We need a foot-mounted servo motor to drive the hydraulic pump on injection moulding machines. Machine builders want the pump to turn only when the cycle needs oil. It has to give 56 N m continuously at 1,700 rpm and 160 N m at peak, and run up to 2,200 rpm. While the press holds pressure it creeps at a few dozen rpm at full torque, so it must stay cool there too. Halls reach 40 °C, there is oil mist (IP54), and there is no cooling water. The drive gives 400 V three-phase, reads a resolver or a digital encoder, and wants winding temperature. There is also 230 V single-phase.

The pump bracket takes an IEC FF215 flange: 180 h7 spigot, four 14.5 holes on a 215 circle. The shaft end is 42 k6 x 82 with a 12 x 8 x 56 key and an M10 thread, its shoulder level with the flange face. The feet bolt down with M12 at 254 across, 39 and 249 behind the flange face, with the shaft 124 above the base. Cables come from the pump side: an M32 gland, an M16 gland and an M23 17-pin signal plug. Keep it within 420 mm behind the flange face, 360 mm above the base and 50 kg. The shaft must take 2,000 N sideways, 46 mm out from the shoulder. Each lifting point must hold 450 N, and the terminal cover 500 N, because people lean on it.

Plan on 10,000 a year at a factory cost under 700 euros. We're an ordinary motor works: presses, laser and bending, welding, turning, milling, grinding, gear cutting, heat treatment, winding, moulding and painting, with regular suppliers for all kinds of castings, forgings, extrusions, sintered parts, rubber, electronics and catalogue parts.

---

**What the pump asks of the motor**

1. **Ratings and loads.** 56 N m at 1,700 rpm is 56 × 178 rad/s = 10 kW. The hard case is pressure holding: full copper loss with hardly any speed. The 2,000 N side load sits 74.5 mm ahead of the front bearing's centre. With 215.5 mm between bearings, the front one carries 2,000 × 290 / 215.5 = 2,700 N and the rear one 690 N.

**Torque without water**

2. **Permanent magnets, eight poles.** An induction motor would also heat its rotor while holding, where heat leaves worst. Eight poles need only 147 Hz at 2,200 rpm. Flat magnets buried in the rotor are cheaper than curved ones on its surface and need no bandage. This serves the cost aim.

3. **A separately fed fan.** The core is 105 mm long with a 106 mm bore. At 56 N m the gap shear is 56 / (2π × 0.053² × 0.105) = 30 kPa, which needs forced air. An unblown motor at about half that shear needs another 105 mm of core: some 8 kg of stator steel, 4 kg of rotor steel and 1 kg of magnets. It saves only about 4 kg of fan and ducting, so it passes 50 kg. A fan on the shaft gives almost no air at holding speed. A bought 230 V axial fan, 172 mm across, runs at 2,600 rpm whatever the shaft does.

4. **Smooth creeping.** With 48 slots the slot pitch is 7.5°. The rotor is three packs stepped by 2.5°, which cancels the main cogging wave. One rotor sheet has a pair of keyways for each pack, so no second die is needed.

**Getting heat into the air**

5. **Finned extrusion as housing.** A casting could include the feet, but an extrusion gives 2.5 mm fins and the foot rails straight from the die; only the rails' faces are milled. The stator is shrunk in by 0.25 mm on 175. With the housing at 95 °C and the core at 100 °C, the difference in growth takes about 0.14 mm and leaves 0.11 mm. The slip torque is estimated at 900 N m, still to be tested.

6. **Shroud over the rear, bare fins in front.** The fan blows over the resolver cover, between shroud and housing, and out along the fins. A steel baffle in the shroud's mouth narrows the outlet, so the air leaves fast between the fins. At an expected 96 °C the bare fins would burn a hand. Before release the label on the flange must warn of the hot surface, and the manual must have the machine builder shield the fins wherever people can reach them.

**Holding a 0.8 mm air gap**

7. **Two different shields.** The front one is grey iron. It holds the 100 mm bearing without a liner and carries the flange. Four M8 screws on a 98 mm radius pass the 160 N m peak at 410 N each, against some 1,600 N of friction at 16 kN of preload and a coefficient of 0.1. The rear one is cast aluminium, as it lies in the air stream. Over 75 K its 80 mm bearing seat would outgrow the bearing by about 0.06 mm, so a steel sleeve holds the ring. Both centre on 176 mm spigots with a transition fit.

8. **Bearings.** A sealed 6309 is fixed at the front. At a catalogue rating of about 53 kN its fatigue life is (53 / 2.7)³ = 7,600 million turns, or 74,000 h at 1,700 rpm. Its sealed-in grease can give out sooner beside the hot frame; that life must be worked out before release. A sealed 6208 slides at the rear against a wave spring of an estimated 200 to 240 N, because the aluminium housing grows more than the steel shaft.

9. **Shaft in C45.** At the keyway's end, a 36.7 mm circle remains under the key. Peak torque and side load together give about 31 MPa there before notch effects. The 42.5 mm circlip groove governs: 16 MPa of bending and 11 MPa of torsion, times notch factors of 5 and 3, combine to about 100 MPa. C45 endures some 200 MPa. Alloy steel would add cost for nothing.

10. **Resolver, not encoder.** The tail sits beside a frame expected near 96 °C. A resolver is iron and copper; an encoder has electronics there. Three clamps let its stator be turned to zero.

**Standing, lifting and connecting**

11. **Bar feet on spacers.** Bars of 9.53 mm plate and 15.47 mm spacers carry rails 99 mm below the axis, which makes 124 mm. The rear spacers pass through the shroud's floor, so foot loads bypass it. A dowel keeps the rear shield's foot pads level with the front rails.

12. **The shroud carries lugs and fan.** Eyes on the housing would either take the place of bare fins or pierce the air duct. The extruded shroud has T-slots for the lugs instead, and a 7 mm floor that takes the load to four M6 screws.

13. **Terminal box over the rear shield.** On the housing it would cover the fins. Here the phase leads rise straight from the winding. Signal leads have a window of their own, with 19.5 mm of earthed metal between. Box and lid are die-cast, since people lean on them.

**Making 10,000 a year**

- Stator and rotor sheets: stamped in one die, the rotor sheet from the stator's centre. Half-sheared pegs lock each stack; the first sheet is pierced instead, which parts the stacks.
- Housing and shroud: extruded, sawn, machined, powder coated.
- Front shield: sand-cast, turned, drilled. Rear shield: gravity die-cast, turned, milled.
- Resolver cover, cowl, box base, lid: die-cast with draft and cored holes. Only the base is machined.
- Shaft: turned, milled, hardened under the seal, ground. Bearing sleeve and rotor ring: turned.
- Retainer, balance plates, baffle, resolver clamps: stamped. Lugs: stamped, bent, drilled.
- Foot bars: laser-cut, drilled. Spacers: turned. Nut bars: sawn, tapped.
- Gaskets and labels: die-cut. Transport caps: injection moulded. Junction board: etched and fitted.
- Bought: magnets, bearings, seals, spring, keys, resolver, fan, sensors, connectors, terminals, screws.

**Wires**

- Three phase leads go to M6 studs.
- Resolver and temperature leads meet on the junction board, and one harness runs to the M23 socket.
- The fan cable has a slack loop and a keyed M12 plug under the box, so the cowl comes off with the box closed.
- Supply, fan and frame each have an earth screw in the box.

**Assembly**

1. Weld, wind and impregnate the stator. Heat the housing to 150 °C and slide it in.
2. Fit the dowel and rear shield, feeding out the leads. Mount the box base.
3. Fit baffle and lugs to the shroud, slide it on from the front and screw it up to the rails.
4. Build the rotor on its keys, magnetise it, and balance it by drilling the end plates.
5. Add retainer, bearings and front shield; guide the rotor in; press in the seal.
6. Fit and phase the resolver; close its cover.
7. Fit fan and cowl, feet, terminals, board and lid.

For service, four screws and the fan's plug free the cowl and fan, and four more screws open the resolver.

**Check against the brief**

- 56 N m continuous at 40 °C, also when creeping: to be tested. With 730 W of loss and 13 W/K, both estimates, the frame runs 56 K above the air. The end winding is estimated at 126 °C against a 130 °C trip. That margin is smaller than the estimate's error, so a heat run decides.
- 160 N m peak: met in the shaft, about 100 MPa of 200 with the side load; torque at peak current to be tested.
- 2,200 rpm and 400 V: to be tested.
- 2,000 N on the shaft: met, by the same sum.
- 450 N per lifting point and 500 N on the cover: to be tested.
- IP54: to be tested. Seals are at every joint of the enclosure. The fan works outside them in the oil mist and has no stated protection, so before release it must be changed for one with motor and lead entry in IP54, which may cost more.
- Flange (180 h7 spigot, four 14.5 holes on 215), shaft end (42 k6 x 82, key 12 x 8 x 56, M10), feet (254 across, at 39 and 249), cable entries (M32, M16, 17-pin M23), resolver and winding temperature signals (KTY, PTC): met.
- Length behind the flange face: met, 376 mm of 420 over the fan screws. Height: met, 326 mm of 360.
- 50 kg: estimated at 45 kg, to be weighed.
- 700 euros: not costed, which must be done before release. Flat magnets, nested sheets, extrusions and a C45 shaft serve it.

Trade-offs I accept:

- Shroud, cowl and fan sway at an estimated 70 Hz, or 60 Hz if the baffle's screws slip. The fan turns at 43 Hz. To be tested.
- The resolver's halves may lie an estimated 0.21 mm out of line along the shaft; the chosen unit must allow that.
- The baffle is too limp to tumble, so its edge needs brushing by hand.
- The rear shield's thick screw ears need chills in the casting die.

The changes still needed are not yet in the model: it still has the fan without stated protection, its flange label lacks the hot-surface warning, and it holds neither the manual's instruction to shield the fins nor the chills for the casting die.

design.py (build123d, millimetres) builds the pieces and their assembly, and ends with product, the parts list, where each made piece names the folder of its shop programs. Its other words: bodies: what moves as one, the first standing still; joins: how the copies of a body hold; joints: a tree, each at 0 in the pose drawn; holds_by: the pair that keeps a setting, or hand, or load; loose: taken away before the rest moves; cables: drawn only; order: each copy with the way it comes from, and how far; show: about six seconds of the product at work; in_place: wound, tied or threaded where it sits; yearly: how many are made in a year; spec: the ratings, loads, sizes and flows of such a product; drives: what moves each axis; tools: tool points with their payload; tolerances: datums, sizes and fits that matter, by piece. Part 1 of 3:

FILE: design.py
"""Foot-mounted servo motor: eight poles, 56 N m at 1700 rpm, 200 flange, resolver, separately fed fan."""
import functools
import math

from build123d import *


# Pieces on the shaft's axis are built along z; their x points across the motor and their y up.
AXIS_H = 124  # shaft height
KEY_ANGLE = 35  # the keys stand this far from the top
LEAD_IN = 0.5
EDGE_BREAK, SMALL_BREAK = 0.5, 0.3  # on cut edges that a hand meets; the smaller where a wall lies close
DRAFT, PIN_DRAFT = 1.5, 3  # die castings and their holes
PITCH = {2.5: 0.45, 3: 0.5, 4: 0.7, 5: 0.8, 6: 1, 8: 1.25, 10: 1.5}  # ISO 261 coarse
TAP_DRILL = {2.5: 2.05, 3: 2.5, 4: 3.3, 5: 4.2, 6: 5, 8: 6.8, 10: 8.5}
CLEAR = {3: 3.4, 4: 4.5, 5: 5.5, 6: 6.6, 8: 9, 10: 11}  # ISO 273 medium
DRILL_POINT, REAM_STOCK, REAM_ROOM = 140, 0.2, 1.5
GASKET_T, GASKET_GAP = 1.5, 1.2  # free and squeezed
NIP = 0.15  # a clamped ring stands this proud of its seat

# Front shield: flange IEC 60072 FF215
FLANGE, FLANGE_T, FLANGE_CORNER = 200, 18, 15
SPIGOT_D, SPIGOT_H = 180, 5  # h7
MOUNT_PCD, MOUNT_HOLE = 215, 14.5
DISH_D, DISH_DEPTH, NOSE_D = 166, 4, 78  # hollow inside the spigot and the seal's boss
NOSE_BACK = 2  # boss, seal and screw heads lie behind the shaft's shoulder, clear of the coupling
FRONT_WEB, FRONT_HUB_D, FRONT_POCKET_D, FRONT_POCKET_AT = 14, 130, 162, 16
SEAL_D, SEAL_W, SEAL_SEAT, SEAL_LIP_D, SEAL_LIP_END = 62, 8, 10.5, 52, 12.5  # DIN 3760
PILOT_D, PILOT_L, PILOT_PLAY = 176, 7, 0.02  # both shields in the housing, a transition fit at its mean play
O_RING_D, O_RING_CORD, O_GROOVE_W, O_GROOVE_AT = 173, 2, 2.65, 2
O_RING_FREE = 170  # as bought; it is drawn stretched onto the floor of its groove
TIE_R, TIE_ANGLE, TIE_SINK_D, TIE_SINK, TIE_THREAD = 98, 29, 14, 9, 19  # four M8 a shield
SAND_STOCK, SAND_DRAFT = 2.5, 1
DOWEL_AT, DOWEL_D, DOWEL_L, DOWEL_SUNK = (50, -88), 6, 16, 10  # ISO 2338; holds the rear foot level with the front one
DOWEL_FIT, DOWEL_SEAT, DOWEL_SLOT = 0.02, 8, 7  # tight in the housing, loose in a radial slot of the rear shield
DOWEL_ANGLE = math.degrees(math.atan2(DOWEL_AT[1], DOWEL_AT[0]))

# Housing
HOUSING_L = 192
HOUSING_W, HOUSING_H, LOBE_R, ROOT_R = 196, 198, 106, 92.5
HOUSING_BORE = 172  # as extruded
TOP_CHANNEL, SIDE_CHANNEL = 81, 76
FIN_T, BROAD_FIN_T, BROAD_FIN_AT, FIN_DROP = 2.5, 5, 18, 1.5
TOP_FINS, SIDE_FIN_PITCH, SIDE_FINS = (8.5, 27, 34.5), 11, 5
RECESS_FLOOR, RECESS_MOUTH = 13, 33  # corner recesses for the flange bolts
RAIL_EDGE, RAIL_STOCK, PAD_H = 60, 1, HOUSING_H / 2  # rails for the feet, milled true to the bore

# Stator
SHEET_T, CORE_L, CORE_X = 0.5, 105, -85
SHEETS = round(CORE_L / SHEET_T)
STATOR_D, STATOR_BORE = 175, 106
STATOR_SHRINK = 0.25  # 0.11 is left with the housing at 95 C and the core at 100 C
INTERLOCKS, INTERLOCK_D, INTERLOCK_H, STATOR_INTERLOCK_R, ROTOR_INTERLOCK_R = 8, 3, 0.3, 82.5, 39  # pegs that lock each sheet to the last in the die
SLOTS, SLOT_MOUTH, SLOT_TOP_R, SLOT_TOP_W, SLOT_END_R, SLOT_END_W = 48, 2, 54, 3.2, 75, 5.9
FIRST_SLOT = 180 / SLOTS
BACK_GROOVES, BACK_GROOVE_W, BACK_GROOVE_R = 4, 5, 86  # for the weld seams
LINER_T, LINER_CUFF, WEDGE_T, WEDGE_LAP = 0.25, 3, 0.35, 4
END_TURN, END_TURN_ID, END_TURN_OD, END_TURN_ROUND = 32, 110.4, 160, 7
LEAD_R, LEAD_PITCH, SENSOR_D, SENSOR_L, SENSOR_SUNK = 66.5, 7, 4, 14, 12
PHASE_BELT = 2 * 360 / SLOTS  # two slots a pole and phase
KTY_ANGLE, *PTC_ANGLES = SENSOR_ANGLES = [(belt + 0.5) * PHASE_BELT for belt in (4, 3, 2, 1)]  # a PTC bead in each phase

# Rotor
AIR_GAP, POLES, PACKS, SKEW = 0.8, 8, 3, 2.5
PACK_L, PACK_SHEETS = CORE_L / PACKS, SHEETS // PACKS
CORE_KEYS = (0, 180)  # two keys, opposite for balance
PACK_KEYWAYS = (360 / POLES + SKEW, 0, -360 / POLES - SKEW)  # a pair for each pack
MARK_D, MARK_R, MARK_PITCH = 2, 33, 4  # one, two or three holes over a keyway give the number of its pack
MAGNET_W, MAGNET_T, MAGNET_R, MAGNET_PLAY = 32.5, 5, 45.5, 0.2
BARRIER_TIP, BARRIER_STEP = 18.3, 1  # flux barriers beside each magnet
PLATE_D, PLATE_T, PLATE_PLAY = 102, 4.76, 0.2  # balance plates
RING_D, RING_L, RING_SHRINK = 68, 12, 0.08
ROTOR_PLAY, KEY_PLAY = 0.04, 0.1  # sheets on shaft and keys, filled with retaining compound

# Shaft: end IEC 60072 42 k6, keys DIN 6885 A as width, height, length, depth of the keyway
END_D, END_L = 42, 82
END_THREAD, END_CENTRE, TAIL_CENTRE = 30, 12, 5  # M10 and centres, DIN 332
END_KEY, END_KEY_X = (12, 8, 56, 5.3), 46
CORE_KEY, CORE_KEY_X = (14, 9, 110, 5.5), CORE_X - CORE_L / 2
RESOLVER_KEY, RESOLVER_KEY_X = (5, 5, 14, 3), -273  # in line with a pole of the middle pack
SHAFT_CHAMFER, SHOULDER_CHAMFER = 0.8, 0.2  # the coupling's shoulder keeps its face
COLLAR_D, SEAT_D, BACK_D, STEP_D = 56, 50, 47, 22
FRONT_BEARING, FRONT_BEARING_X = (45, 100, 25), -16  # 6309
REAR_BEARING, REAR_BEARING_X = (40, 80, 18), -235  # 6208
JOURNAL_TIGHT, KEY_TIGHT = 0.01, 0.03  # k5 and k6; P9
CLIP_GROOVE, CLIP_SLOT, CLIP_T = 42.5, 1.85, 1.75  # DIN 471
NUT_THREAD, NUT_PITCH, NUT_FLATS, NUT_H, TAIL_L, RELIEF_D, RELIEF_W = 16, 1, 24, 8, 9, 14.4, 2  # ISO 4035
RETAINER_BORE, RETAINER_T, RETAINER_R, RETAINER_SINK_D, RETAINER_SINK = 88, 6.35, 57.5, 11, 9

# Rear shield
REAR_L, REAR_FACE, REAR_WEB, REAR_OD, REAR_ID, REAR_DRAFT, DIE_STOCK = 58, 56, 44, 182, 168, 2, 1.5
EAR_D, EAR_T = 17, 14
REAR_HUB_D, REAR_HUB_AT, TOP_PAD_W, FOOT_PAD_W = 102, 24, 102, 25
LINER_D, LINER_L, LINER_FLOOR, LINER_HOLE, LINER_TIGHT, LINER_KNURL = 88, 24, 2, 64, 0.08, 8  # steel bearing sleeve, knurled at its mouth
LINER_PLAY = 0.06  # closes to 0.025 when the sleeve is pressed in
WAVE_OD, WAVE_ID, WAVE_T, WAVE_H = 79, 70, 1, 3
WINDOW_L, WINDOW_R, WINDOW_DEPTH = 26, 6, 24  # lead passages in the neck's pad
POWER_WINDOW, SIGNAL_WINDOW = (-16, 24), (22, 13)  # place and width, with earthed metal between them
FRAME_EARTH_AT = (-12, 6)  # on the bare pad, between the windows
NECK_SEAL, NECK_GROOVE_W, NECK_GASKET_W = (46, 88, 7), 5, 3.2  # middle line of the groove, which the gasket fills to 80%
WEB_SLOT, WEB_HOLE_R = (23, 8), 58  # lets the resolver's cable pass with its plug on

# Resolver, size 21, and its cover
RESOLVER_D, RESOLVER_L, RESOLVER_BORE, RESOLVER_GAP_D, RESOLVER_SEAT = 52, 26, 17, 33, 5
RESOLVER_GROOVE_D, RESOLVER_GROOVE_W, RESOLVER_LIP_D = 47, 3, 44
RESOLVER_SET_BACK = 0.3  # of its rotor: preload and warmth move the shaft forward by this much
CLAMP_R, CLAMP_D, CLAMP_T, CLAMP_FLAT, CLAMP_THREAD = 31, 14, 2.66, 4.6, 7.5
COVER_D, COVER_FLANGE, COVER_H, COVER_WALL, COVER_PLAY = 156, 4, 36, 2.5, 0.6
COVER_FOOT_R, COVER_SKIRT, COVER_TOP_R, COVER_SCREW_R, COVER_THREAD = 66, 10, 28, 72, 8.5

# Shroud
SHROUD_X, SHROUD_L, SHROUD, SHROUD_R, SHROUD_WALL = -135, 148, 224, 132, 3
SHROUD_FLOOR = 7  # floor and lower corners, which carry the fan and the lifting load
T_SLOT_AT, T_SLOT_MOUTH = 56, 9
T_SLOT_W, T_SLOT_DEPTH = 16.5, 9
RIB_T, RIB_SPREAD, RIB_TOP = 3, 5, 95  # ribs on the rails, and one under the roof that stops on the rear shield
SHROUD_SCREWS_X, SHROUD_THREAD = (-150, -188), 14
BAFFLE_T, BAFFLE_RECESS, BAFFLE_ROUND, BAFFLE_PLAY, BAFFLE_GAP = 1.21, 2, 10, 0.5, 4  # leaves the air only a narrow outlet round the housing
BAFFLE_SCREW, BAFFLE_THREAD = (103, 70), 8

# Cowl and fan
COWL_L, COWL_STRAIGHT, COWL_TAIL_R, COWL_TAIL_HALF, COWL_ROUND, COWL_FLAT_ROUND, COWL_WALL = 91, 21, 97, 101, 24, 14, 3
COWL_SCREW, COWL_EAR, CHANNEL_W, COWL_THREAD = (104, 70.5), 9, 13, 13
GRILLE_R, GRILLE_PITCH, GRILLE_RINGS, GRILLE_SLOT, GRILLE_SPOKES, GRILLE_SPOKE_W = 34.5, 10.5, 4, 8, 8, 4
FAN_D, FAN_T, FAN_PCD, FAN_BORE, FAN_HUB, FAN_FLANGE, FAN_BLADES, FAN_STRUT = 172, 51, 162, 148, 76, 6, 5, 27
GUARD_WIRE, GUARD_PITCH, GUARD_RINGS = 1.6, 8, 5  # over the fan's outlet

# Terminal box: its origin lies over the neck, on the seam
BOX_X, SEAM = -238, 162
BOX_FRONT, BOX_REAR, BOX_HALF, BOX_TAPER, BOX_TAIL_HALF = 73, -127, 80, -32, 69
BOX_FRONT_R, BOX_REAR_R, BOX_DEPTH, BOX_ROUND, BOX_WALL = 18, 7, 42, 4.5, 3.5
LID_SCREWS = [(x, side * y) for x, y in ((59, 70), (-118.5, 63)) for side in (-1, 1)]
LID_BOSS_D, LID_THREAD, BOSS_CORE_D, BOSS_CORE_L = 11.5, 12.5, 8, 24.5
NECK_L, NECK_W, NECK_R, NECK_FLOOR, NECK_SCREW, NECK_THREAD, NECK_PLAY = 54, 96, 8, 4.5, (16, 36), 13, 1
NECK_OPENING, SEAT_STOCK, EARTH_SEAT_D = (38, 58, 6), 0.5, 14  # the neck's foot and the earth bosses are faced
ENTRY_PAD_W, ENTRY_PAD_H, ENTRY_FACE, ENTRY_WALL, ENTRY_STOCK = 124, 38, 73.5, 6.5, 1.3
POWER_ENTRY, FAN_ENTRY, ENTRY_PITCH = (0, -19, 32), (-47, -20, 16), 1.5  # EN 60423: across, height, thread
SOCKET_AT, SOCKET_HOLE, SOCKET_FLANGE, SOCKET_FLANGE_T, SOCKET_PITCH, SOCKET_D, SOCKET_L = (48, -15), 20, 28, 2.5, 22.6, 23, 25  # M23
DECK, BOX_FLOOR = -29, 4  # top of the bosses on the floor, and its thickness
FAN_SOCKET_AT, FAN_SOCKET_HOLE, FAN_SOCKET_THREAD, FAN_SOCKET_TAIL = (-37, -28), 16.27, 16, 10  # in the floor, drilled 41/64 inch; the neck keeps its head from turning
FAN_SOCKET_FLATS, FAN_SOCKET_HEAD, FAN_SOCKET_NUT = 18, 4, (16, 19, 3)
FAN_O_RING, FAN_O_GROOVE_W, FAN_O_GROOVE_AT, FAN_SOCKET_LEAD_IN = (14, 1.5), 2, 1.5, 0.4  # behind the head; it seals in the floor's hole
FAN_PLUG_THREAD, FAN_PLUG_REACH, FAN_PLUG_RING, FAN_PLUG_RING_L = 12, 8, 15, 7  # M12 x 1, IEC 61076-2-111
FAN_PLUG_D, FAN_PLUG_BEND, FAN_PLUG_ARM, FAN_CABLE = 12, 26, 30, 6
BLOCK_X, BLOCK_L, BLOCK_W, BLOCK_H, BLOCK_FOOT, BLOCK_HOLES, STUD_PITCH, STUD_L = -60, 86, 28, 14, 6, 74, 20, 21
STRIP_AT, STRIP_PITCH, STRIP_W, STRIP_WIRE_H, STRIP_SEAT = (-62, -55), 8, 16.5, 3.4, 6.4
CAPACITOR_AT, CAPACITOR, CAPACITOR_EAR = (-105, -14), (37, 26, 15), 24.5
EARTH_AT, FAN_EARTH_AT, BOND_AT, BOND_ANGLE = (46, -28), (14, -54), (54, 24), 30  # earth screws of supply, fan and frame
BOARD_AT, BOARD_L, BOARD_W, BOARD_T, BOARD_HOLES, BOARD_HOLE = (2, 58), 60, 28, 1.6, 50, 3.2
PLUGS = {"Resolver plug": (7, -7.5, -6), "Sensor plug": (4, 11, -6), "Harness plug": (11, 0, 6)}  # poles and place
PLUG_PITCH, PLUG_W, PLUG_H = 2.5, 5.75, 9.8  # JST XH

# Lid: heights from its rim
SHELF, LID_H, LID_WALL = 12, 39, 3
HOOD_HALF, HOOD_TAIL_HALF, HOOD_DRAFT, HOOD_ROUND = 62, 49, 7, 2.5
HOOD_BEVEL, HOOD_BEVEL_H, HOOD_SLOPE, HOOD_SLOPE_H = 9, 12, 44, 9
HOOD_FACET = ((-80, 57, 39), (-99, 47, 39), (-126, 41, 30))
TOP_GROOVES = ((-88, 52, 16), (-88, 52, -16), (-87, -55, 0), (19, 52, 0))  # from, to, across
GROOVE_R, GROOVE_DEPTH, GROOVE_RUN_OUT = 2, 1, 13
SIDE_GROOVES, SIDE_GROOVE_SPAN, SIDE_GROOVE_DEPTH = (21.5, 27, 32.5), (-48, 50), 0.5

# Lifting lugs
LUG_X, LUG_W, LUG_T, LUG_HOLES, LUG_HEEL, LUG_LEAN, LUG_BEND_R = -175, 80, 4.76, 60, 10, 5, 5
LUG_SHOULDER, LUG_NECK, LUG_NECK_W, LUG_TOP, LUG_EYE, LUG_EYE_AT = 11, 61, 44, 72, (50, 27), 34  # from the bend
NUT_BAR = (76, 15.875, 7.938)

# Feet
FEET_X, FOOT_L, FOOT_W, FOOT_R, FOOT_HOLES, FOOT_HOLE = (-39, -249), 278, 40, 3, 254, 13.5
FOOT_T = 9.53
FOOT_SCREW_Y, FOOT_THREAD, FOOT_SINK_D, SPACER_D, SPACER_HOLE = 50, 17.5, 22.4, 19.05, 21
SPACER_L = AXIS_H - PAD_H - FOOT_T

# Transport caps and labels
SLEEVE_L, SLEEVE_WALL, SLEEVE_ROUND, SLEEVE_VENT, CAP_DRAFT = 98, 1.6, 5, 16, 0.5
SLEEVE_RIDGE_SHORT = 4
CAP_GRIP = 0.3  # both caps stretch by this much
CAP_L, CAP_WALL, CAP_RIM_D, CAP_RIM_T = 20, 1, 27.5, 1.5
NAMEPLATE, NAMEPLATE_AT, WARNING, WARNING_Y, LABEL_T, LABEL_R = (76, 68), (-177, 11), (14, 25), -69.5, 0.2, 1

# Stations along the shaft
REAR_X = -FLANGE_T - HOUSING_L
CORE_END = CORE_X - CORE_L
COLLAR_X = FRONT_BEARING_X - FRONT_BEARING[2]
SEAT_X = CORE_X + PLATE_T
RING_X = CORE_END - PLATE_T
SEAT_END = RING_X - RING_L - 1
STEP_X = REAR_BEARING_X - REAR_BEARING[2] - 1
RESOLVER_X = REAR_X - REAR_FACE + RESOLVER_SEAT
RESOLVER_ROTOR_X = RESOLVER_X - RESOLVER_SET_BACK
NUT_X = RESOLVER_ROTOR_X - RESOLVER_L
TAIL_X = NUT_X - TAIL_L
COVER_X = REAR_X - REAR_FACE - GASKET_GAP
COWL_X = SHROUD_X - SHROUD_L
FAN_X = COWL_X - COWL_L + COWL_WALL
NECK_Z = PAD_H - SEAM  # metal on metal
FLOOR_Z = BOX_FLOOR - BOX_DEPTH
ROOF_SLOT_L, ROOF_SLOT_W = REAR_X - COWL_X, NECK_W + 2 * NECK_PLAY

UP = (Align.CENTER, Align.CENTER, Align.MIN)
DOWN = (Align.CENTER, Align.CENTER, Align.MAX)


def tan(degrees):
    return math.tan(math.radians(degrees))


def polar(r, degrees):
    return r * math.cos(math.radians(degrees)), r * math.sin(math.radians(degrees))


def circle_of(r, count, first=45):
    return [polar(r, first + 360 / count * k) for k in range(count)]


def corners(x, y):
    return [(x, y), (-x, y), (-x, -y), (x, -y)]


TIES = corners(*polar(TIE_R, TIE_ANGLE))
MOUNTS = circle_of(MOUNT_PCD / 2, 4)
RETAINER_SCREWS = circle_of(RETAINER_R, 4)
CLAMP_SCREWS = circle_of(CLAMP_R, 3, 30)
COVER_SCREWS = circle_of(COVER_SCREW_R, 4)
FAN_SCREWS = circle_of(FAN_PCD / 2, 4)
SOCKET_SCREWS = [(SOCKET_AT[0] + y, SOCKET_AT[1] + z) for y, z in corners(SOCKET_PITCH / 2, SOCKET_PITCH / 2)]
BLOCK_SCREWS = [(BLOCK_X, side * BLOCK_HOLES / 2) for side in (-1, 1)]
STUDS = [(BLOCK_X, k * STUD_PITCH) for k in (-1, 0, 1)]
STRIP_SCREWS = [(STRIP_AT[0], STRIP_AT[1] + side * STRIP_PITCH / 2) for side in (-1, 1)]
BOARD_SCREWS = [(BOARD_AT[0] + side * BOARD_HOLES / 2, BOARD_AT[1]) for side in (-1, 1)]
CAPACITOR_SCREW = (CAPACITOR_AT[0], CAPACITOR_AT[1] - CAPACITOR_EAR)
EARTH_SCREWS = [EARTH_AT, FAN_EARTH_AT, BOND_AT]
STATOR_INTERLOCKS = circle_of(STATOR_INTERLOCK_R, INTERLOCKS, 180 / INTERLOCKS)
ROTOR_INTERLOCKS = circle_of(ROTOR_INTERLOCK_R, INTERLOCKS)
DECK_THREADS = ((2.5, 7, STRIP_SCREWS), (3, 7.5, BOARD_SCREWS), (4, 9, [CAPACITOR_SCREW, *BLOCK_SCREWS]), (5, 9, EARTH_SCREWS))  # size, depth, places


# ---------------------------------------------------------------- shared features

def polygon(points, plane=Plane.XY):
    """A closed outline; a third number rounds that corner."""
    with BuildSketch(plane) as outline:
        with BuildLine():
            Polyline(*[p[:2] for p in points], close=True)
        make_face()
        for p in points:
            if len(p) > 2:
                fillet(outline.vertices().sort_by_distance((p[0], p[1], 0))[0], p[2])
    return outline.sketch


def section(*points):
    """Half of a round piece, as radius and z."""
    return polygon(points, Plane.XZ)


def face_at(part, z):
    """The largest flat face on that level."""
    return part.faces().filter_by(Plane.XY).filter_by_position(Axis.Z, z - 0.01, z + 0.01).sort_by(SortBy.AREA)[-1]


@functools.cache
def tapped(d, depth):
    """A blind thread down from z = 0, drilled two pitches deeper."""
    r, floor = TAP_DRILL[d] / 2, depth + 2 * PITCH[d]
    with BuildPart() as hole:
        revolve(section((0, 0), (d / 2, 0), (d / 2, -depth), (r, -depth), (r, -floor), (0, -floor - r / tan(DRILL_POINT / 2))), Axis.Z)
    return hole.part


def reamed(d, depth):
    """A blind dowel hole down from z = 0, with its lead-in."""
    r, floor, c = (round(d) - REAM_STOCK) / 2, depth + REAM_ROOM, LEAD_IN
    with BuildPart() as hole:
        revolve(section((0, 0), (d / 2 + c, 0), (d / 2, -c), (d / 2, -depth), (r, -depth), (r, -floor), (0, -floor - r / tan(DRILL_POINT / 2))), Axis.Z)
    return hole.part


def cored(d, tip, root):
    """A cast hole along z, d across at its tip and drafted toward its root."""
    with BuildPart() as pin:
        revolve(section((0, tip), (d / 2, tip), (d / 2 + abs(root - tip) * tan(PIN_DRAFT), root), (0, root)), Axis.Z)
    return pin.part


def cover_hole():
    return cored(CLEAR[4], 0, -COVER_FLANGE)


def cowl_hole():
    return cored(CLEAR[5], -COWL_EAR, 0)


def lid_hole():
    return cored(CLEAR[5], SHELF, 0)


def keyway(key, d):
    """The cross-section of a hub's keyway on a seat d across, pointing along y."""
    width, height, _, depth = key
    half, top = (width + KEY_PLAY) / 2, d / 2 - depth + height + 0.3
    return polygon([(-half, 0), (half, 0), (half, top, 0.4), (-half, top, 0.4)])


def neck_band(width):
    """A band along the neck's sealing line, which runs outside its screws."""
    length, across, r = NECK_SEAL
    with BuildSketch() as band:
        RectangleRounded(length + width, across + width, r + width / 2)
        RectangleRounded(length - width, across - width, r - width / 2, mode=Mode.SUBTRACT)
    return band.sketch


def lamination(outline, interlocks, first=False):
    """A sheet with half-sheared pegs. The first of a stack is pierced there instead, which parts it from the stack before."""
    with BuildPart() as sheet:
        extrude(outline, SHEET_T, dir=(0, 0, 1))
        with Locations(*interlocks):
            Cylinder(INTERLOCK_D / 2, SHEET_T if first else INTERLOCK_H, align=UP, mode=Mode.SUBTRACT)
            if not first:
                with Locations((0, 0, SHEET_T)):
                    Cylinder(INTERLOCK_D / 2, INTERLOCK_H, align=UP)
    return sheet.part


# ---------------------------------------------------------------- frame

def front_shield_casting():
    s, hub_end, floor = SAND_STOCK, COLLAR_X - SAND_STOCK, -FRONT_POCKET_AT
    with BuildPart() as casting:
        with BuildSketch(Plane.XY.offset(-DISH_DEPTH)) as plate:  # on the parting
            Rectangle(FLANGE, FLANGE)
            chamfer(plate.vertices(), FLANGE_CORNER)
        extrude(amount=DISH_DEPTH + s, taper=SAND_DRAFT)
        extrude(plate.sketch, DISH_DEPTH - FLANGE_T - s, taper=SAND_DRAFT)
        with BuildSketch(Plane.XY.offset(s)):
            Circle(SPIGOT_D / 2 + s)
        extrude(amount=SPIGOT_H, taper=3)
        fillet(casting.edges(Select.LAST).group_by(Axis.Z)[0], 2)
        with BuildSketch(Plane.XY.offset(-FLANGE_T - s)):
            Circle(PILOT_D / 2 + s)
        extrude(amount=-PILOT_L, taper=3)
        fillet(casting.edges(Select.LAST).group_by(Axis.Z)[-1], 2)
        # the dish round the seal's boss, and the pocket round the hub
        revolve(section((0, s - NOSE_BACK), (NOSE_D / 2 - 1, s - NOSE_BACK), (NOSE_D / 2 + 1, -DISH_DEPTH, 3), (DISH_D / 2 - 1, -DISH_DEPTH, 3),
                        (DISH_D / 2, SPIGOT_H + s), (0, SPIGOT_H + s)), Axis.Z, mode=Mode.SUBTRACT)
        revolve(section((0, floor), (FRONT_POCKET_D / 2, floor, 3), (FRONT_POCKET_D / 2 + 2, hub_end), (0, hub_end)), Axis.Z, mode=Mode.SUBTRACT)
        revolve(section((0, floor + 1), (FRONT_HUB_D / 2 + 6, floor + 1), (FRONT_HUB_D / 2 + 6, floor),
                        (FRONT_HUB_D / 2 + 1.5, floor, 3), (FRONT_HUB_D / 2, hub_end), (0, hub_end)), Axis.Z)
        # the bearing's room is cast, the shaft's hole drilled
        revolve(section((0, -FRONT_WEB), (RETAINER_BORE / 2 - s, -FRONT_WEB, 3), (RETAINER_BORE / 2 - 1, hub_end), (0, hub_end)), Axis.Z, mode=Mode.SUBTRACT)
    return casting.part


def pilot(face, way):
    """A shield's pilot with its O-ring groove, from the shoulder at z = face to the tip."""
    r = (PILOT_D - PILOT_PLAY) / 2
    steps = [(r, 0), (r, O_GROOVE_AT), (O_RING_D / 2, O_GROOVE_AT), (O_RING_D / 2, O_GROOVE_AT + O_GROOVE_W),
             (r, O_GROOVE_AT + O_GROOVE_W), (r, PILOT_L - LEAD_IN), (r - LEAD_IN, PILOT_L)]
    return [(radius, face + way * z) for radius, z in steps]


def make_front_shield():
    far, c, seat, hub = FLANGE, LEAD_IN, FRONT_BEARING[1] / 2, COLLAR_X + NIP
    with BuildPart() as shield:
        add(front_shield_casting())
        revolve(section(  # all turned faces
            (SEAL_LIP_D / 2, -SEAL_SEAT), (SEAL_D / 2, -SEAL_SEAT), (SEAL_D / 2, -NOSE_BACK - 2 * c), (SEAL_D / 2 + c, -NOSE_BACK), (NOSE_D / 2 + 5, -NOSE_BACK),
            (NOSE_D / 2 + 5, SPIGOT_H), (SPIGOT_D / 2 - c, SPIGOT_H), (SPIGOT_D / 2, SPIGOT_H - c), (SPIGOT_D / 2, 0), (far, 0), (far, -FLANGE_T),
            *pilot(-FLANGE_T, -1), (FRONT_HUB_D / 2 + 8, -FLANGE_T - PILOT_L), (FRONT_HUB_D / 2 + 8, hub), (seat + c, hub), (seat, hub + c),
            (seat, FRONT_BEARING_X), (RETAINER_BORE / 2, FRONT_BEARING_X), (RETAINER_BORE / 2, -SEAL_LIP_END), (SEAL_LIP_D / 2, -SEAL_LIP_END)),
            Axis.Z, mode=Mode.INTERSECT)
        with Locations(*MOUNTS):
            Hole(MOUNT_HOLE / 2)
        mouths = shield.edges(Select.LAST).filter_by(GeomType.CIRCLE)
        rims = [face_at(shield.part, 0).outer_wire(), face_at(shield.part, -FLANGE_T).outer_wire(), *face_at(shield.part, SPIGOT_H).inner_wires()]
        chamfer(mouths + [edge for rim in rims for edge in rim.edges()], EDGE_BREAK)
        for places, d, sink_d, sink in ((TIES, 8, TIE_SINK_D, TIE_SINK), (RETAINER_SCREWS, 6, RETAINER_SINK_D, RETAINER_SINK)):
            with Locations(*places):
                CounterBoreHole(CLEAR[d] / 2, sink_d / 2, sink)
        chamfer(face_at(shield.part, 0).edges().filter_by(GeomType.CIRCLE).group_by(SortBy.RADIUS)[0], SMALL_BREAK)  # the shield screws' counterbores
    return shield.part


@functools.cache
def housing_profile():
    with BuildSketch() as profile:
        Circle(LOBE_R)
        Rectangle(HOUSING_W, HOUSING_H, mode=Mode.INTERSECT)
        Rectangle(2 * RAIL_EDGE, PAD_H + RAIL_STOCK, align=(Align.CENTER, Align.MAX))
        Rectangle(TOP_CHANNEL, 2 * LOBE_R, mode=Mode.SUBTRACT)
        Rectangle(2 * LOBE_R, SIDE_CHANNEL, mode=Mode.SUBTRACT)
        with PolarLocations(0, 4, 45):
            Polygon((ROOT_R - 1, -RECESS_FLOOR / 2), (LOBE_R, -RECESS_MOUTH / 2 - 1), (LOBE_R + 2, 0), (LOBE_R, RECESS_MOUTH / 2 + 1),
                    (ROOT_R - 1, RECESS_FLOOR / 2), align=None, mode=Mode.SUBTRACT)
        Circle(ROOT_R)
        with Locations(*[(side * x, 0) for x in TOP_FINS for side in (-1, 1)]):
            Rectangle(FIN_T, HOUSING_H - 2 * FIN_DROP)
        with GridLocations(2 * BROAD_FIN_AT, 0, 2, 1):
            Rectangle(BROAD_FIN_T, HOUSING_H)
        with GridLocations(0, SIDE_FIN_PITCH, 1, SIDE_FINS):
            Rectangle(HOUSING_W, FIN_T)
        fillet(profile.vertices().filter_by(lambda v: min(abs(v.X) - TOP_CHANNEL / 2, abs(v.Y) - SIDE_CHANNEL / 2) < 0.01), 0.8)
        Circle(HOUSING_BORE / 2, mode=Mode.SUBTRACT)
    return profile.sketch


def make_housing():
    """Its front face lies on z = 0."""
    r, seat, c, deep, shoulder = PILOT_D / 2, (STATOR_D - STATOR_SHRINK) / 2, LEAD_IN, PILOT_L + 1, CORE_X + FLANGE_T
    with BuildPart() as housing:
        extrude(housing_profile(), HOUSING_L, dir=(0, 0, -1))
        with Locations(*[(side * FOOT_SCREW_Y, -PAD_H, 0) for side in (-1, 1)]):  # milled rails
            Box(FOOT_PAD_W, RAIL_STOCK, HOUSING_L, align=(Align.CENTER, Align.MAX, Align.MAX), mode=Mode.SUBTRACT)
        revolve(section((0, 0), (r + c, 0), (r, -2 * c), (r, -deep), (0, -deep)), Axis.Z, mode=Mode.SUBTRACT)
        revolve(section((0, shoulder), (seat, shoulder), (seat, deep + 2 - HOUSING_L), (r, deep - HOUSING_L), (r, 2 * c - HOUSING_L),
                        (r + c, -HOUSING_L), (0, -HOUSING_L)), Axis.Z, mode=Mode.SUBTRACT)
        with Locations(Pos(0, 0, 0), Location((0, 0, -HOUSING_L), (180, 0, 0))), Locations(*TIES):
            add(tapped(8, TIE_THREAD), mode=Mode.SUBTRACT)
        for d, depth, stations in ((10, FOOT_THREAD, FEET_X[:1]), (6, SHROUD_THREAD, SHROUD_SCREWS_X)):
            with Locations(Plane.XZ.offset(PAD_H)), Locations(*[(side * FOOT_SCREW_Y, x + FLANGE_T) for x in stations for side in (-1, 1)]):
                add(tapped(d, depth), mode=Mode.SUBTRACT)
        with Locations(Location((*DOWEL_AT, -HOUSING_L), (180, 0, 0))):
            add(reamed(DOWEL_D - DOWEL_FIT, DOWEL_SUNK), mode=Mode.SUBTRACT)
    return housing.part


def rear_shield_casting():
    s, lean = DIE_STOCK, tan(REAR_DRAFT)
    tip, hub, floor = PILOT_L + s, s - REAR_HUB_AT, s - REAR_HUB_AT - LINER_L
    with BuildPart() as casting:
        with BuildSketch(Plane.XY.offset(s)) as body:  # the cup, with pads for the neck and the rear foot
            Circle(REAR_OD / 2)
            Rectangle(TOP_PAD_W, PAD_H + s + 2, align=(Align.CENTER, Align.MIN))
            with GridLocations(2 * FOOT_SCREW_Y, 0, 2, 1):
                Rectangle(FOOT_PAD_W, PAD_H + s + 2, align=(Align.CENTER, Align.MAX))
            fillet(body.vertices().filter_by(lambda v: abs(v.Y) > 1), 3)
        extrude(amount=-REAR_L - 2 * s, taper=REAR_DRAFT)
        for angle in (TIE_ANGLE, 180 - TIE_ANGLE, 180 + TIE_ANGLE, -TIE_ANGLE):
            with BuildSketch(Plane.XY.offset(s)):
                with Locations(polar(TIE_R - EAR_D / 2, angle)):
                    SlotCenterToCenter(EAR_D, EAR_D, rotation=angle)
            extrude(amount=-EAR_T - 2 * s, taper=REAR_DRAFT)
        with BuildSketch(Plane.XY.offset(s)):
            Circle(PILOT_D / 2 + s)
        extrude(amount=PILOT_L, taper=REAR_DRAFT)
        revolve(section((0, tip), (REAR_ID / 2, tip), (REAR_ID / 2 - lean * (tip + REAR_WEB), -REAR_WEB, 3), (REAR_HUB_D / 2 + 1, -REAR_WEB, 2),
                        (REAR_HUB_D / 2, hub), (LINER_D / 2 - s, hub), (LINER_D / 2 - s - 1, floor, 2), (0, floor)), Axis.Z, mode=Mode.SUBTRACT)
    return casting.part


def make_rear_shield():
    """The face that meets the housing lies on z = 0."""
    far, c, floor, recess = FLANGE, LEAD_IN, -REAR_HUB_AT - LINER_L, (COVER_D + COVER_PLAY) / 2
    top = Plane((0, PAD_H, BOX_X - REAR_X), (0, 0, 1), (0, 1, 0))
    with BuildPart() as shield:
        add(rear_shield_casting())
        revolve(section(  # all turned faces
            (far, 0), *pilot(0, 1), (WEB_HOLE_R, PILOT_L), (WEB_HOLE_R, -REAR_HUB_AT), (LINER_D / 2 + c, -REAR_HUB_AT), (LINER_D / 2, -REAR_HUB_AT - c),
            (LINER_D / 2, floor), (RESOLVER_LIP_D / 2, floor), (RESOLVER_LIP_D / 2, RESOLVER_SEAT - REAR_FACE), (RESOLVER_D / 2, RESOLVER_SEAT - REAR_FACE),
            (RESOLVER_D / 2, c - REAR_FACE), (RESOLVER_D / 2 + c, -REAR_FACE), (recess, -REAR_FACE), (recess, c - REAR_L), (recess + c, -REAR_L), (far, -REAR_L)),
            Axis.Z, mode=Mode.INTERSECT)
        Box(2 * far, 2 * PAD_H, 2 * far, mode=Mode.INTERSECT)  # milled pads
        with BuildSketch(top):
            for y, width in (POWER_WINDOW, SIGNAL_WINDOW):
                with Locations((0, y)):
                    RectangleRounded(WINDOW_L, width, WINDOW_R)
        extrude(amount=-WINDOW_DEPTH, mode=Mode.SUBTRACT)
        with BuildSketch(top):
            add(neck_band(NECK_GROOVE_W))
        extrude(amount=-GASKET_GAP, mode=Mode.SUBTRACT)
        with BuildSketch():
            with Locations(DOWEL_AT):
                SlotOverall(DOWEL_SLOT, DOWEL_D + DOWEL_FIT, rotation=DOWEL_ANGLE)
        extrude(amount=-DOWEL_SEAT, mode=Mode.SUBTRACT)
        chamfer(shield.edges(Select.LAST).group_by(Axis.Z)[-1], c)
        with Locations(top), Locations(*corners(*NECK_SCREW), FRAME_EARTH_AT):
            add(tapped(6, NECK_THREAD), mode=Mode.SUBTRACT)
        with Locations(Plane.XZ.offset(PAD_H)), Locations(*[(side * FOOT_SCREW_Y, FEET_X[1] - REAR_X) for side in (-1, 1)]):
            add(tapped(10, FOOT_THREAD), mode=Mode.SUBTRACT)
        with Locations(*[(x, y, -EAR_T) for x, y in TIES]):
            Hole(CLEAR[8] / 2)
            Cylinder(TIE_SINK_D / 2, DIE_STOCK, align=DOWN, mode=Mode.SUBTRACT)  # spot face
        with BuildSketch(Plane.XY.offset(-REAR_FACE)):
            with Locations((0, WEB_HOLE_R)):
                SlotOverall(*WEB_SLOT)
        extrude(amount=REAR_FACE - REAR_WEB + 1, mode=Mode.SUBTRACT)
        for places, d, depth in ((CLAMP_SCREWS, 3, CLAMP_THREAD), (COVER_SCREWS, 4, COVER_THREAD)):
            with Locations(*[Location((x, y, -REAR_FACE), (180, 0, 0)) for x, y in places]):
                add(tapped(d, depth), mode=Mode.SUBTRACT)
    return shield.part


def make_bearing_sleeve():
    r, bore, c = (LINER_D + LINER_TIGHT) / 2, (REAR_BEARING[1] + LINER_PLAY) / 2, LEAD_IN
    with BuildPart() as sleeve:
        revolve(section((bore + c, 0), (r, 0), (r, 2 * c - LINER_L), (r - c, -LINER_L), (LINER_HOLE / 2, -LINER_L),
                        (LINER_HOLE / 2, LINER_FLOOR - LINER_L), (bore, LINER_FLOOR - LINER_L), (bore, -c)), Axis.Z)
    return sleeve.part


def make_bearing_retainer():
    with BuildPart() as retainer:
        with BuildSketch():
            Circle(FRONT_HUB_D / 2)
            Circle(RETAINER_BORE / 2, mode=Mode.SUBTRACT)
        extrude(amount=RETAINER_T)
        with Locations(*RETAINER_SCREWS):
            Hole(6 / 2)  # M6
    return retainer.part


def make_foot_bar():
    with BuildPart() as foot:
        with BuildSketch():
            RectangleRounded(FOOT_W, FOOT_L, FOOT_R)
            with GridLocations(0, FOOT_HOLES, 1, 2):
                Circle(FOOT_HOLE / 2, mode=Mode.SUBTRACT)
        extrude(amount=FOOT_T)
        with Locations(Rot(180, 0, 0)), GridLocations(0, 2 * FOOT_SCREW_Y, 1, 2):
            CounterSinkHole(CLEAR[10] / 2, FOOT_SINK_D / 2, counter_sink_angle=90)
    return foot.part


def make_foot_spacer():
    with BuildPart() as spacer:
        Cylinder(SPACER_D / 2, SPACER_L, align=UP)
        chamfer(spacer.edges().sort_by(Axis.Z)[-1], LEAD_IN)
        Hole(CLEAR[10] / 2)
    return spacer.part


# ---------------------------------------------------------------- stator

@functools.cache
def slot_shape(inset=0.0, start=SLOT_TOP_R):
    """A stator slot along x, open at the radius start."""
    top, end = SLOT_TOP_W / 2 - inset, SLOT_END_W / 2 - inset
    with BuildSketch() as slot:
        with BuildLine():
            Polyline((SLOT_END_R, end), (SLOT_TOP_R, top), (SLOT_TOP_R, -top), (SLOT_END_R, -end))
            ThreePointArc((SLOT_END_R, -end), (SLOT_END_R + end, 0), (SLOT_END_R, end))
        make_face()
        Rectangle(2 * start, STATOR_D, mode=Mode.SUBTRACT)
    return slot.sketch


def slot_punch():
    with BuildSketch() as punch:
        add(slot_shape())
        with Locations((STATOR_BORE / 2, 0)):
            Rectangle(2 * (SLOT_TOP_R - STATOR_BORE / 2), SLOT_MOUTH)
    return punch.sketch


@functools.cache
def stator_outline():
    with BuildSketch() as outline:
        Circle(STATOR_D / 2)
        Circle(STATOR_BORE / 2, mode=Mode.SUBTRACT)
        with PolarLocations(0, SLOTS, FIRST_SLOT):
            add(slot_punch(), mode=Mode.SUBTRACT)
        with PolarLocations(BACK_GROOVE_R, BACK_GROOVES):
            RectangleRounded(BACK_GROOVE_W, BACK_GROOVE_W, 0.5, align=(Align.MIN, Align.CENTER), mode=Mode.SUBTRACT)
    return outline.sketch


def make_stator_lamination():
    return lamination(stator_outline(), STATOR_INTERLOCKS)


def make_stator_end_lamination():
    return lamination(stator_outline(), STATOR_INTERLOCKS, first=True)


def make_slot_liners():
    with BuildPart() as liners:
        with BuildSketch():
            with PolarLocations(0, SLOTS, FIRST_SLOT):
                add(slot_shape())
                add(slot_shape(LINER_T), mode=Mode.SUBTRACT)
        extrude(amount=CORE_L / 2 + LINER_CUFF, both=True)
    return liners.part


@functools.cache
def wedge_shape():
    """A U that shuts the slot's mouth; its legs lap the liner from inside."""
    with BuildSketch() as wedge:
        add(slot_shape(LINER_T))
        add(slot_shape(LINER_T + WEDGE_T, SLOT_TOP_R + WEDGE_T), mode=Mode.SUBTRACT)
        Rectangle(2 * (SLOT_TOP_R + WEDGE_LAP), STATOR_D, mode=Mode.INTERSECT)
    return wedge.sketch


def make_slot_wedges():
    with BuildPart() as wedges:
        with BuildSketch():
            with PolarLocations(0, SLOTS, FIRST_SLOT):
                add(wedge_shape())
        extrude(amount=CORE_L / 2 + LINER_CUFF, both=True)
    return wedges.part


def make_winding():
    """The coil sides in their slots and the two laced heads, about the core's middle."""
    root, tip = CORE_L / 2 + LINER_CUFF, CORE_L / 2 + END_TURN
    with BuildPart() as winding:
        with BuildSketch(Plane.XY.offset(-root)):
            with PolarLocations(0, SLOTS, FIRST_SLOT):
                add(slot_shape(LINER_T))
                add(wedge_shape(), mode=Mode.SUBTRACT)
        extrude(amount=2 * root)
        for way in (-1, 1):  # the wires of a head as one ring
            revolve(section((END_TURN_ID / 2, way * root), (END_TURN_OD / 2, way * root, 2), (END_TURN_OD / 2, way * tip, END_TURN_ROUND),
                            (END_TURN_ID / 2, way * tip, END_TURN_ROUND)), Axis.Z)
        with Locations(*[(*polar(LEAD_R, angle), -tip) for angle in SENSOR_ANGLES]):
            Cylinder(SENSOR_D / 2 + 0.03, SENSOR_SUNK, align=UP, mode=Mode.SUBTRACT)
    return winding.part


def make_sensor():
    with BuildPart() as sensor:
        Cylinder(SENSOR_D / 2, SENSOR_L, align=DOWN)
        fillet(sensor.edges().filter_by(GeomType.CIRCLE), 0.5)
    return sensor.part


# ---------------------------------------------------------------- rotor

SHAFT_STEPS = (  # diameter, from, to
    (END_D + JOURNAL_TIGHT, END_L, 0), (FRONT_BEARING[0] + JOURNAL_TIGHT, 0, COLLAR_X), (COLLAR_D, COLLAR_X, SEAT_X), (SEAT_D, SEAT_X, SEAT_END),
    (BACK_D, SEAT_END, REAR_BEARING_X), (REAR_BEARING[0] + JOURNAL_TIGHT, REAR_BEARING_X, STEP_X), (STEP_D, STEP_X, RESOLVER_ROTOR_X),
    (RESOLVER_BORE - 0.02, RESOLVER_ROTOR_X, NUT_X + RELIEF_W), (NUT_THREAD, NUT_X + RELIEF_W, TAIL_X))
KEYSEATS = (  # key, diameter, place, angle
    (END_KEY, END_D, END_KEY_X, 0), *[(CORE_KEY, SEAT_D, CORE_KEY_X, angle) for angle in CORE_KEYS], (RESOLVER_KEY, RESOLVER_BORE, RESOLVER_KEY_X, 0))


def step_chamfer(start):
    return SHOULDER_CHAMFER if start == 0 else SHAFT_CHAMFER


def make_shaft():
    """The shoulder that lies level with the flange face is on z = 0; the output keyway faces +y."""
    outline = [(0, END_L)]
    for d, start, end in SHAFT_STEPS:  # each step has its lead-in on the side away from the collar
        c = step_chamfer(start)
        outline += [(d / 2 - c, start), (d / 2, start - c)] if start > COLLAR_X else [(d / 2, start)]
        outline += [(d / 2, end + c), (d / 2 - c, end)] if end < SEAT_X else [(d / 2, end)]
    outline[-3:-2] = [(RELIEF_D / 2, NUT_X + RELIEF_W), (RELIEF_D / 2, NUT_X), (NUT_THREAD / 2, NUT_X)]
    with BuildPart() as shaft:
        revolve(section(*outline, (0, TAIL_X)), Axis.Z)
        with BuildSketch(Plane.XY.offset(FRONT_BEARING_X)):  # circlip groove
            Circle(COLLAR_D / 2)
            Circle(CLIP_GROOVE / 2, mode=Mode.SUBTRACT)
        extrude(amount=CLIP_SLOT, mode=Mode.SUBTRACT)
        for (width, height, length, depth), d, z, angle in KEYSEATS:
            with BuildSketch(Plane((*polar(d / 2 - depth, 90 + angle), z), (0, 0, 1), (*polar(1, 90 + angle), 0))):
                SlotOverall(length, width - KEY_TIGHT)
            extrude(amount=height, mode=Mode.SUBTRACT)
        with Locations((0, 0, END_L)):
            add(tapped(10, END_THREAD), mode=Mode.SUBTRACT)
            Cone(0, END_CENTRE / 2, END_CENTRE / 2 / tan(30), align=DOWN, mode=Mode.SUBTRACT)
        with Locations((0, 0, TAIL_X)):
            Cone(TAIL_CENTRE / 2, 0, TAIL_CENTRE / 2 / tan(30), align=UP, mode=Mode.SUBTRACT)
    return shaft.part


def magnet_pocket():
    inner, outer, half = MAGNET_R - (MAGNET_T + MAGNET_PLAY) / 2, MAGNET_R + (MAGNET_T + MAGNET_PLAY) / 2, (MAGNET_W + MAGNET_PLAY) / 2
    side = [(outer, BARRIER_TIP, 0.5), (inner + BARRIER_STEP, half + BARRIER_STEP, 0.5), (inner + BARRIER_STEP, half), (inner, half)]
    return polygon([*side, *[(x, -y, *r) for x, y, *r in reversed(side)]])


@functools.cache
def rotor_outline():
    with BuildSketch() as outline:
        Circle(STATOR_BORE / 2 - AIR_GAP)
        Circle((SEAT_D + ROTOR_PLAY) / 2, mode=Mode.SUBTRACT)
        for number, angle in enumerate(PACK_KEYWAYS, 1):
            with PolarLocations(0, len(CORE_KEYS), angle):
                add(keyway(CORE_KEY, SEAT_D), mode=Mode.SUBTRACT)
                with Locations((0, MARK_R)), GridLocations(MARK_PITCH, 0, number, 1):
                    Circle(MARK_D / 2, mode=Mode.SUBTRACT)
        with PolarLocations(0, POLES):
            add(magnet_pocket(), mode=Mode.SUBTRACT)
    return outline.sketch


def make_rotor_lamination():
    return lamination(rotor_outline(), ROTOR_INTERLOCKS)


def make_rotor_end_lamination():
    return lamination(rotor_outline(), ROTOR_INTERLOCKS, first=True)


def make_magnet():
    with BuildPart() as magnet:
        Box(MAGNET_T, MAGNET_W, PACK_L - MAGNET_PLAY)
        chamfer(magnet.edges().filter_by(Axis.Z), 0.3)
    return magnet.part


def make_balance_plate():
    with BuildPart() as plate:
        with BuildSketch():
            Circle(PLATE_D / 2)
            Circle((SEAT_D + PLATE_PLAY) / 2, mode=Mode.SUBTRACT)
            with PolarLocations(0, len(CORE_KEYS)):
                add(keyway(CORE_KEY, SEAT_D), mode=Mode.SUBTRACT)
        extrude(amount=PLATE_T)
    return plate.part


def make_rotor_ring():
    with BuildPart() as ring:
        Cylinder(RING_D / 2, RING_L, align=DOWN)
        Hole((SEAT_D - RING_SHRINK) / 2)
        chamfer(ring.edges().group_by(Axis.Z)[-1], LEAD_IN)
    return ring.part

# ---------------------------------------------------------------- feedback end

def make_resolver_clamp():
    """Turned with its flat inward it lets the resolver pass."""
    with BuildPart() as clamp:
        with BuildSketch() as flat:
            Circle(CLAMP_D / 2)
            with Locations((CLAMP_FLAT, 0)):
                Rectangle(CLAMP_D, CLAMP_D, align=(Align.MIN, Align.CENTER), mode=Mode.SUBTRACT)
            fillet(flat.vertices().group_by(Axis.X)[-1], 1)
            Circle(CLEAR[3] / 2, mode=Mode.SUBTRACT)
        extrude(amount=CLAMP_T)
    return clamp.part


def make_resolver_cover():
    w, r = COVER_WALL, COVER_FOOT_R
    with BuildPart() as cover:
        revolve(section((r - w, 0), (COVER_D / 2, 0), (COVER_D / 2 - 0.25, -COVER_FLANGE, 1), (r, -COVER_FLANGE, 1), (r - 0.5, -COVER_SKIRT, 5),
                        (COVER_TOP_R, -COVER_H, 10), (0, -COVER_H), (0, w - COVER_H), (COVER_TOP_R - 0.7, w - COVER_H, 10 - w),
                        (r - w - 0.6, 1.4 - COVER_SKIRT, 5 - w)), Axis.Z)
        with Locations(*COVER_SCREWS):
            add(cover_hole(), mode=Mode.SUBTRACT)
    return cover.part


def make_cover_gasket():
    with BuildPart() as gasket:
        with BuildSketch():
            Circle(COVER_D / 2)
            Circle(COVER_FOOT_R - COVER_WALL, mode=Mode.SUBTRACT)
            with Locations(*COVER_SCREWS):
                Circle(CLEAR[4] / 2, mode=Mode.SUBTRACT)
        extrude(amount=GASKET_T)
    return gasket.part


# ---------------------------------------------------------------- cooling jacket

@functools.cache
def shroud_profile():
    w, inner = SHROUD_WALL, SHROUD / 2 - SHROUD_WALL
    with BuildSketch() as room:
        Circle(SHROUD_R - w)
        with Locations((0, -COWL_SCREW[1])):  # the wall is thick from the lower lands down
            Rectangle(2 * SHROUD_R, SHROUD_R, align=(Align.CENTER, Align.MAX), mode=Mode.SUBTRACT)
        Circle(SHROUD_R - SHROUD_FLOOR)
        with Locations((0, inner)):
            Rectangle(2 * inner, SHROUD - w - SHROUD_FLOOR, align=(Align.CENTER, Align.MAX), mode=Mode.INTERSECT)
        with Locations(*corners(inner, T_SLOT_AT)):
            RectangleRounded(2 * (T_SLOT_DEPTH + w), T_SLOT_W + 2 * w, w, mode=Mode.SUBTRACT)
        with Locations(*corners(COWL_SCREW[0] + 2.5, COWL_SCREW[1] + 4.5)):  # lands for the cowl's screws
            Rectangle(16, 22, mode=Mode.SUBTRACT)
        with Locations(*[(side * FOOT_SCREW_Y + k * RIB_SPREAD, -inner) for side in (-1, 1) for k in (-1, 1)]):
            RectangleRounded(RIB_T, 2 * (inner - PAD_H), 0.5, mode=Mode.SUBTRACT)
        with Locations((0, inner)):
            RectangleRounded(RIB_T, 2 * (inner - RIB_TOP), 1, mode=Mode.SUBTRACT)
    with BuildSketch() as profile:
        Rectangle(SHROUD, SHROUD)
        Circle(SHROUD_R, mode=Mode.INTERSECT)
        add(room.sketch, mode=Mode.SUBTRACT)
        with Locations(*corners(inner - T_SLOT_DEPTH / 2, T_SLOT_AT)):
            Rectangle(T_SLOT_DEPTH, T_SLOT_W, mode=Mode.SUBTRACT)
        with Locations(*corners(inner, T_SLOT_AT)):
            Rectangle(3 * w, T_SLOT_MOUTH, mode=Mode.SUBTRACT)
    return profile.sketch


def baffle_outline(play=0.0):
    inset = SHROUD_WALL + play
    with BuildSketch() as outline:
        Rectangle(SHROUD - 2 * inset, SHROUD - 2 * inset)
        Circle(SHROUD_R - inset, mode=Mode.INTERSECT)
        fillet(outline.vertices(), BAFFLE_ROUND)
    return outline.sketch


def make_air_baffle():
    """Dams the shroud's mouth, so that the air fills it, also ahead of the neck, and leaves fast along the fins."""
    with BuildSketch() as outlet:
        Circle(LOBE_R + BAFFLE_GAP)
        Rectangle(HOUSING_W + 2 * BAFFLE_GAP, HOUSING_W + 2 * BAFFLE_GAP, mode=Mode.INTERSECT)
        Rectangle(2 * (RAIL_EDGE + BAFFLE_GAP), HOUSING_W / 2 + BAFFLE_GAP, align=(Align.CENTER, Align.MAX))
        fillet(outlet.vertices(), BAFFLE_GAP)
    with BuildPart() as baffle:
        with BuildSketch():
            add(baffle_outline(BAFFLE_PLAY))
            add(outlet.sketch, mode=Mode.SUBTRACT)
            with Locations(*corners(*BAFFLE_SCREW)):
                Circle(CLEAR[3] / 2, mode=Mode.SUBTRACT)
        extrude(amount=BAFFLE_T)
    return baffle.part


def make_shroud():
    """Its front edge lies on z = 0."""
    with BuildPart() as shroud:
        extrude(shroud_profile(), SHROUD_L, dir=(0, 0, -1))
        extrude(baffle_outline(), BAFFLE_RECESS, dir=(0, 0, -1), mode=Mode.SUBTRACT)
        chamfer(shroud.edges().group_by(Axis.Z)[-1], EDGE_BREAK)
        with Locations((0, 0, -BAFFLE_RECESS)), Locations(*corners(*BAFFLE_SCREW)):
            add(tapped(3, BAFFLE_THREAD), mode=Mode.SUBTRACT)
        with BuildSketch(Plane.XZ.offset(-SHROUD / 2)):  # the neck's slot is open to the rear
            with Locations((0, -SHROUD_L)):
                RectangleRounded(ROOF_SLOT_W, 2 * ROOF_SLOT_L, NECK_R + NECK_PLAY)
        extrude(amount=SHROUD / 2 - RIB_TOP, mode=Mode.SUBTRACT)
        with BuildSketch(Plane.XZ.offset(PAD_H)):  # screws and the rear foot's spacers pass the floor
            for d, stations in ((CLEAR[6], SHROUD_SCREWS_X), (SPACER_HOLE, FEET_X[1:])):
                with Locations(*[(side * FOOT_SCREW_Y, x - SHROUD_X) for x in stations for side in (-1, 1)]):
                    Circle(d / 2)
        extrude(amount=SHROUD / 2 - PAD_H, mode=Mode.SUBTRACT)
        with Locations(Location((0, 0, -SHROUD_L), (180, 0, 0))), Locations(*corners(*COWL_SCREW)):
            add(tapped(5, COWL_THREAD), mode=Mode.SUBTRACT)
    return shroud.part


def cowl_side(mouth, tail, edge, inset, plane):
    """Half of the cowl's outline: straight from the mouth, then in an arc to the tail."""
    knee, end = (mouth - inset - COWL_STRAIGHT * tan(DRAFT), -COWL_STRAIGHT), (tail - inset / 2, inset - COWL_L)
    with BuildSketch(plane) as side:
        with BuildLine():
            wall = Line((mouth - inset, 0), knee)
            TangentArc(knee, end, tangent=wall % 1)
            Polyline(end, (0, end[1]), (0, 0), (mouth - inset, 0))
        make_face()
        fillet(side.vertices().sort_by_distance((*end, 0))[0], edge - inset)
    return side.sketch


def cowl_body(inset):
    """A dome with four flats and four channels for the screws."""
    with BuildPart() as body:
        revolve(cowl_side(SHROUD_R, COWL_TAIL_R, COWL_ROUND, inset, Plane.XZ), Axis.Z)
        for plane, across in ((Plane.XZ, Plane.YZ), (Plane.YZ, Plane.XZ)):
            with BuildPart(mode=Mode.INTERSECT):
                extrude(cowl_side(SHROUD / 2, COWL_TAIL_HALF, COWL_FLAT_ROUND, inset, plane), SHROUD, both=True)
                mirror(about=across)
        for x, y in corners(*COWL_SCREW):
            with BuildSketch(Plane.XY.offset(0 if inset else -COWL_EAR)):
                with Locations((x + math.copysign(CHANNEL_W, x), y)):
                    SlotCenterToCenter(2 * CHANNEL_W, CHANNEL_W + 2 * inset)
            with BuildSketch(Plane.XY.offset(-COWL_L)):
                with Locations((x + math.copysign(CHANNEL_W, x), y)):
                    SlotCenterToCenter(2 * CHANNEL_W, CHANNEL_W + 2 * inset + 2 * COWL_L * tan(1))
            loft(ruled=True, mode=Mode.SUBTRACT)
    return body.part


def grille():
    with BuildSketch() as slots:
        for ring in reversed(range(GRILLE_RINGS)):
            Circle(GRILLE_R + ring * GRILLE_PITCH + GRILLE_SLOT)
            Circle(GRILLE_R + ring * GRILLE_PITCH, mode=Mode.SUBTRACT)
        with PolarLocations(FAN_D / 4, GRILLE_SPOKES):
            Rectangle(FAN_D / 2, GRILLE_SPOKE_W, mode=Mode.SUBTRACT)
        fillet(slots.vertices(), 1.5)
        with Locations(*FAN_SCREWS):
            Circle(CLEAR[4] / 2 + 0.2)
    return slots.sketch


def make_fan_cowl():
    """Its mouth lies on z = 0."""
    with BuildPart() as cowl:
        add(cowl_body(0))
        add(cowl_body(COWL_WALL), mode=Mode.SUBTRACT)
        with BuildSketch(Plane.XY.offset(COWL_WALL - COWL_L)):
            add(grille())
        extrude(amount=-COWL_WALL, taper=5, mode=Mode.SUBTRACT)
        with Locations(*corners(*COWL_SCREW)):
            add(cowl_hole(), mode=Mode.SUBTRACT)
        with BuildSketch():  # two tongues shut the shroud's slot behind the neck, beside the fan's plug
            with Locations((0, (SHROUD - COWL_WALL) / 2)):
                Rectangle(NECK_W, COWL_WALL)
                with Locations((FAN_SOCKET_AT[1], 0)):
                    Rectangle(FAN_PLUG_RING + 2 * NECK_PLAY, COWL_WALL, mode=Mode.SUBTRACT)
        extrude(amount=BOX_X - NECK_L / 2 - NECK_PLAY - COWL_X, taper=DRAFT)
    return cowl.part


def lug_leaf():
    """The leaning part of a lug, from its bend upward."""
    with BuildSketch() as leaf:
        with BuildLine():
            Polyline((-LUG_NECK_W / 2, LUG_NECK), (-LUG_W / 2, LUG_SHOULDER), (-LUG_W / 2, 0), (LUG_W / 2, 0), (LUG_W / 2, LUG_SHOULDER), (LUG_NECK_W / 2, LUG_NECK))
            ThreePointArc((LUG_NECK_W / 2, LUG_NECK), (0, LUG_TOP), (-LUG_NECK_W / 2, LUG_NECK))
        make_face()
        with Locations((0, LUG_EYE_AT)):
            SlotOverall(*LUG_EYE, rotation=90, mode=Mode.SUBTRACT)
    return leaf.sketch


def make_lifting_lug():
    """The origin lies between the screws, on the face that meets the shroud."""
    bend = Axis((0, LUG_HEEL, LUG_T + LUG_BEND_R), (1, 0, 0))
    with BuildPart() as lug:
        extrude(polygon([(-LUG_W / 2, -LUG_HEEL, 3), (LUG_W / 2, -LUG_HEEL, 3), (LUG_W / 2, LUG_HEEL), (-LUG_W / 2, LUG_HEEL)]), LUG_T)
        revolve(lug.faces().sort_by(Axis.Y)[-1], bend, LUG_LEAN)
        extrude(lug_leaf().moved(Pos(0, LUG_HEEL)).rotate(bend, LUG_LEAN), LUG_T)
        with GridLocations(LUG_HOLES, 0, 2, 1):
            Hole(CLEAR[8] / 2)
    return lug.part


def make_nut_bar():
    with BuildPart() as bar:
        Box(*NUT_BAR)
        with GridLocations(LUG_HOLES, 0, 2, 1):
            Hole(8 / 2)  # M8
    return bar.part


# ---------------------------------------------------------------- terminal box

def boat(front, rear, half, tail_half):
    """A plan with straight sides in front that curve in toward the tail."""
    with BuildSketch() as plan:
        with BuildLine():
            Polyline((BOX_TAPER, -half), (front, -half), (front, half), (BOX_TAPER, half))
            for side in (-1, 1):
                TangentArc((BOX_TAPER, side * half), (rear, side * tail_half), tangent=(-1, 0))
            Line((rear, tail_half), (rear, -tail_half))
        make_face()
    return plan.sketch


@functools.cache
def box_plan():
    with BuildSketch() as plan:
        add(boat(BOX_FRONT, BOX_REAR, BOX_HALF, BOX_TAIL_HALF))
        fillet(plan.vertices().group_by(Axis.X)[-1], BOX_FRONT_R)
        fillet(plan.vertices().group_by(Axis.X)[0], BOX_REAR_R)
    return plan.sketch
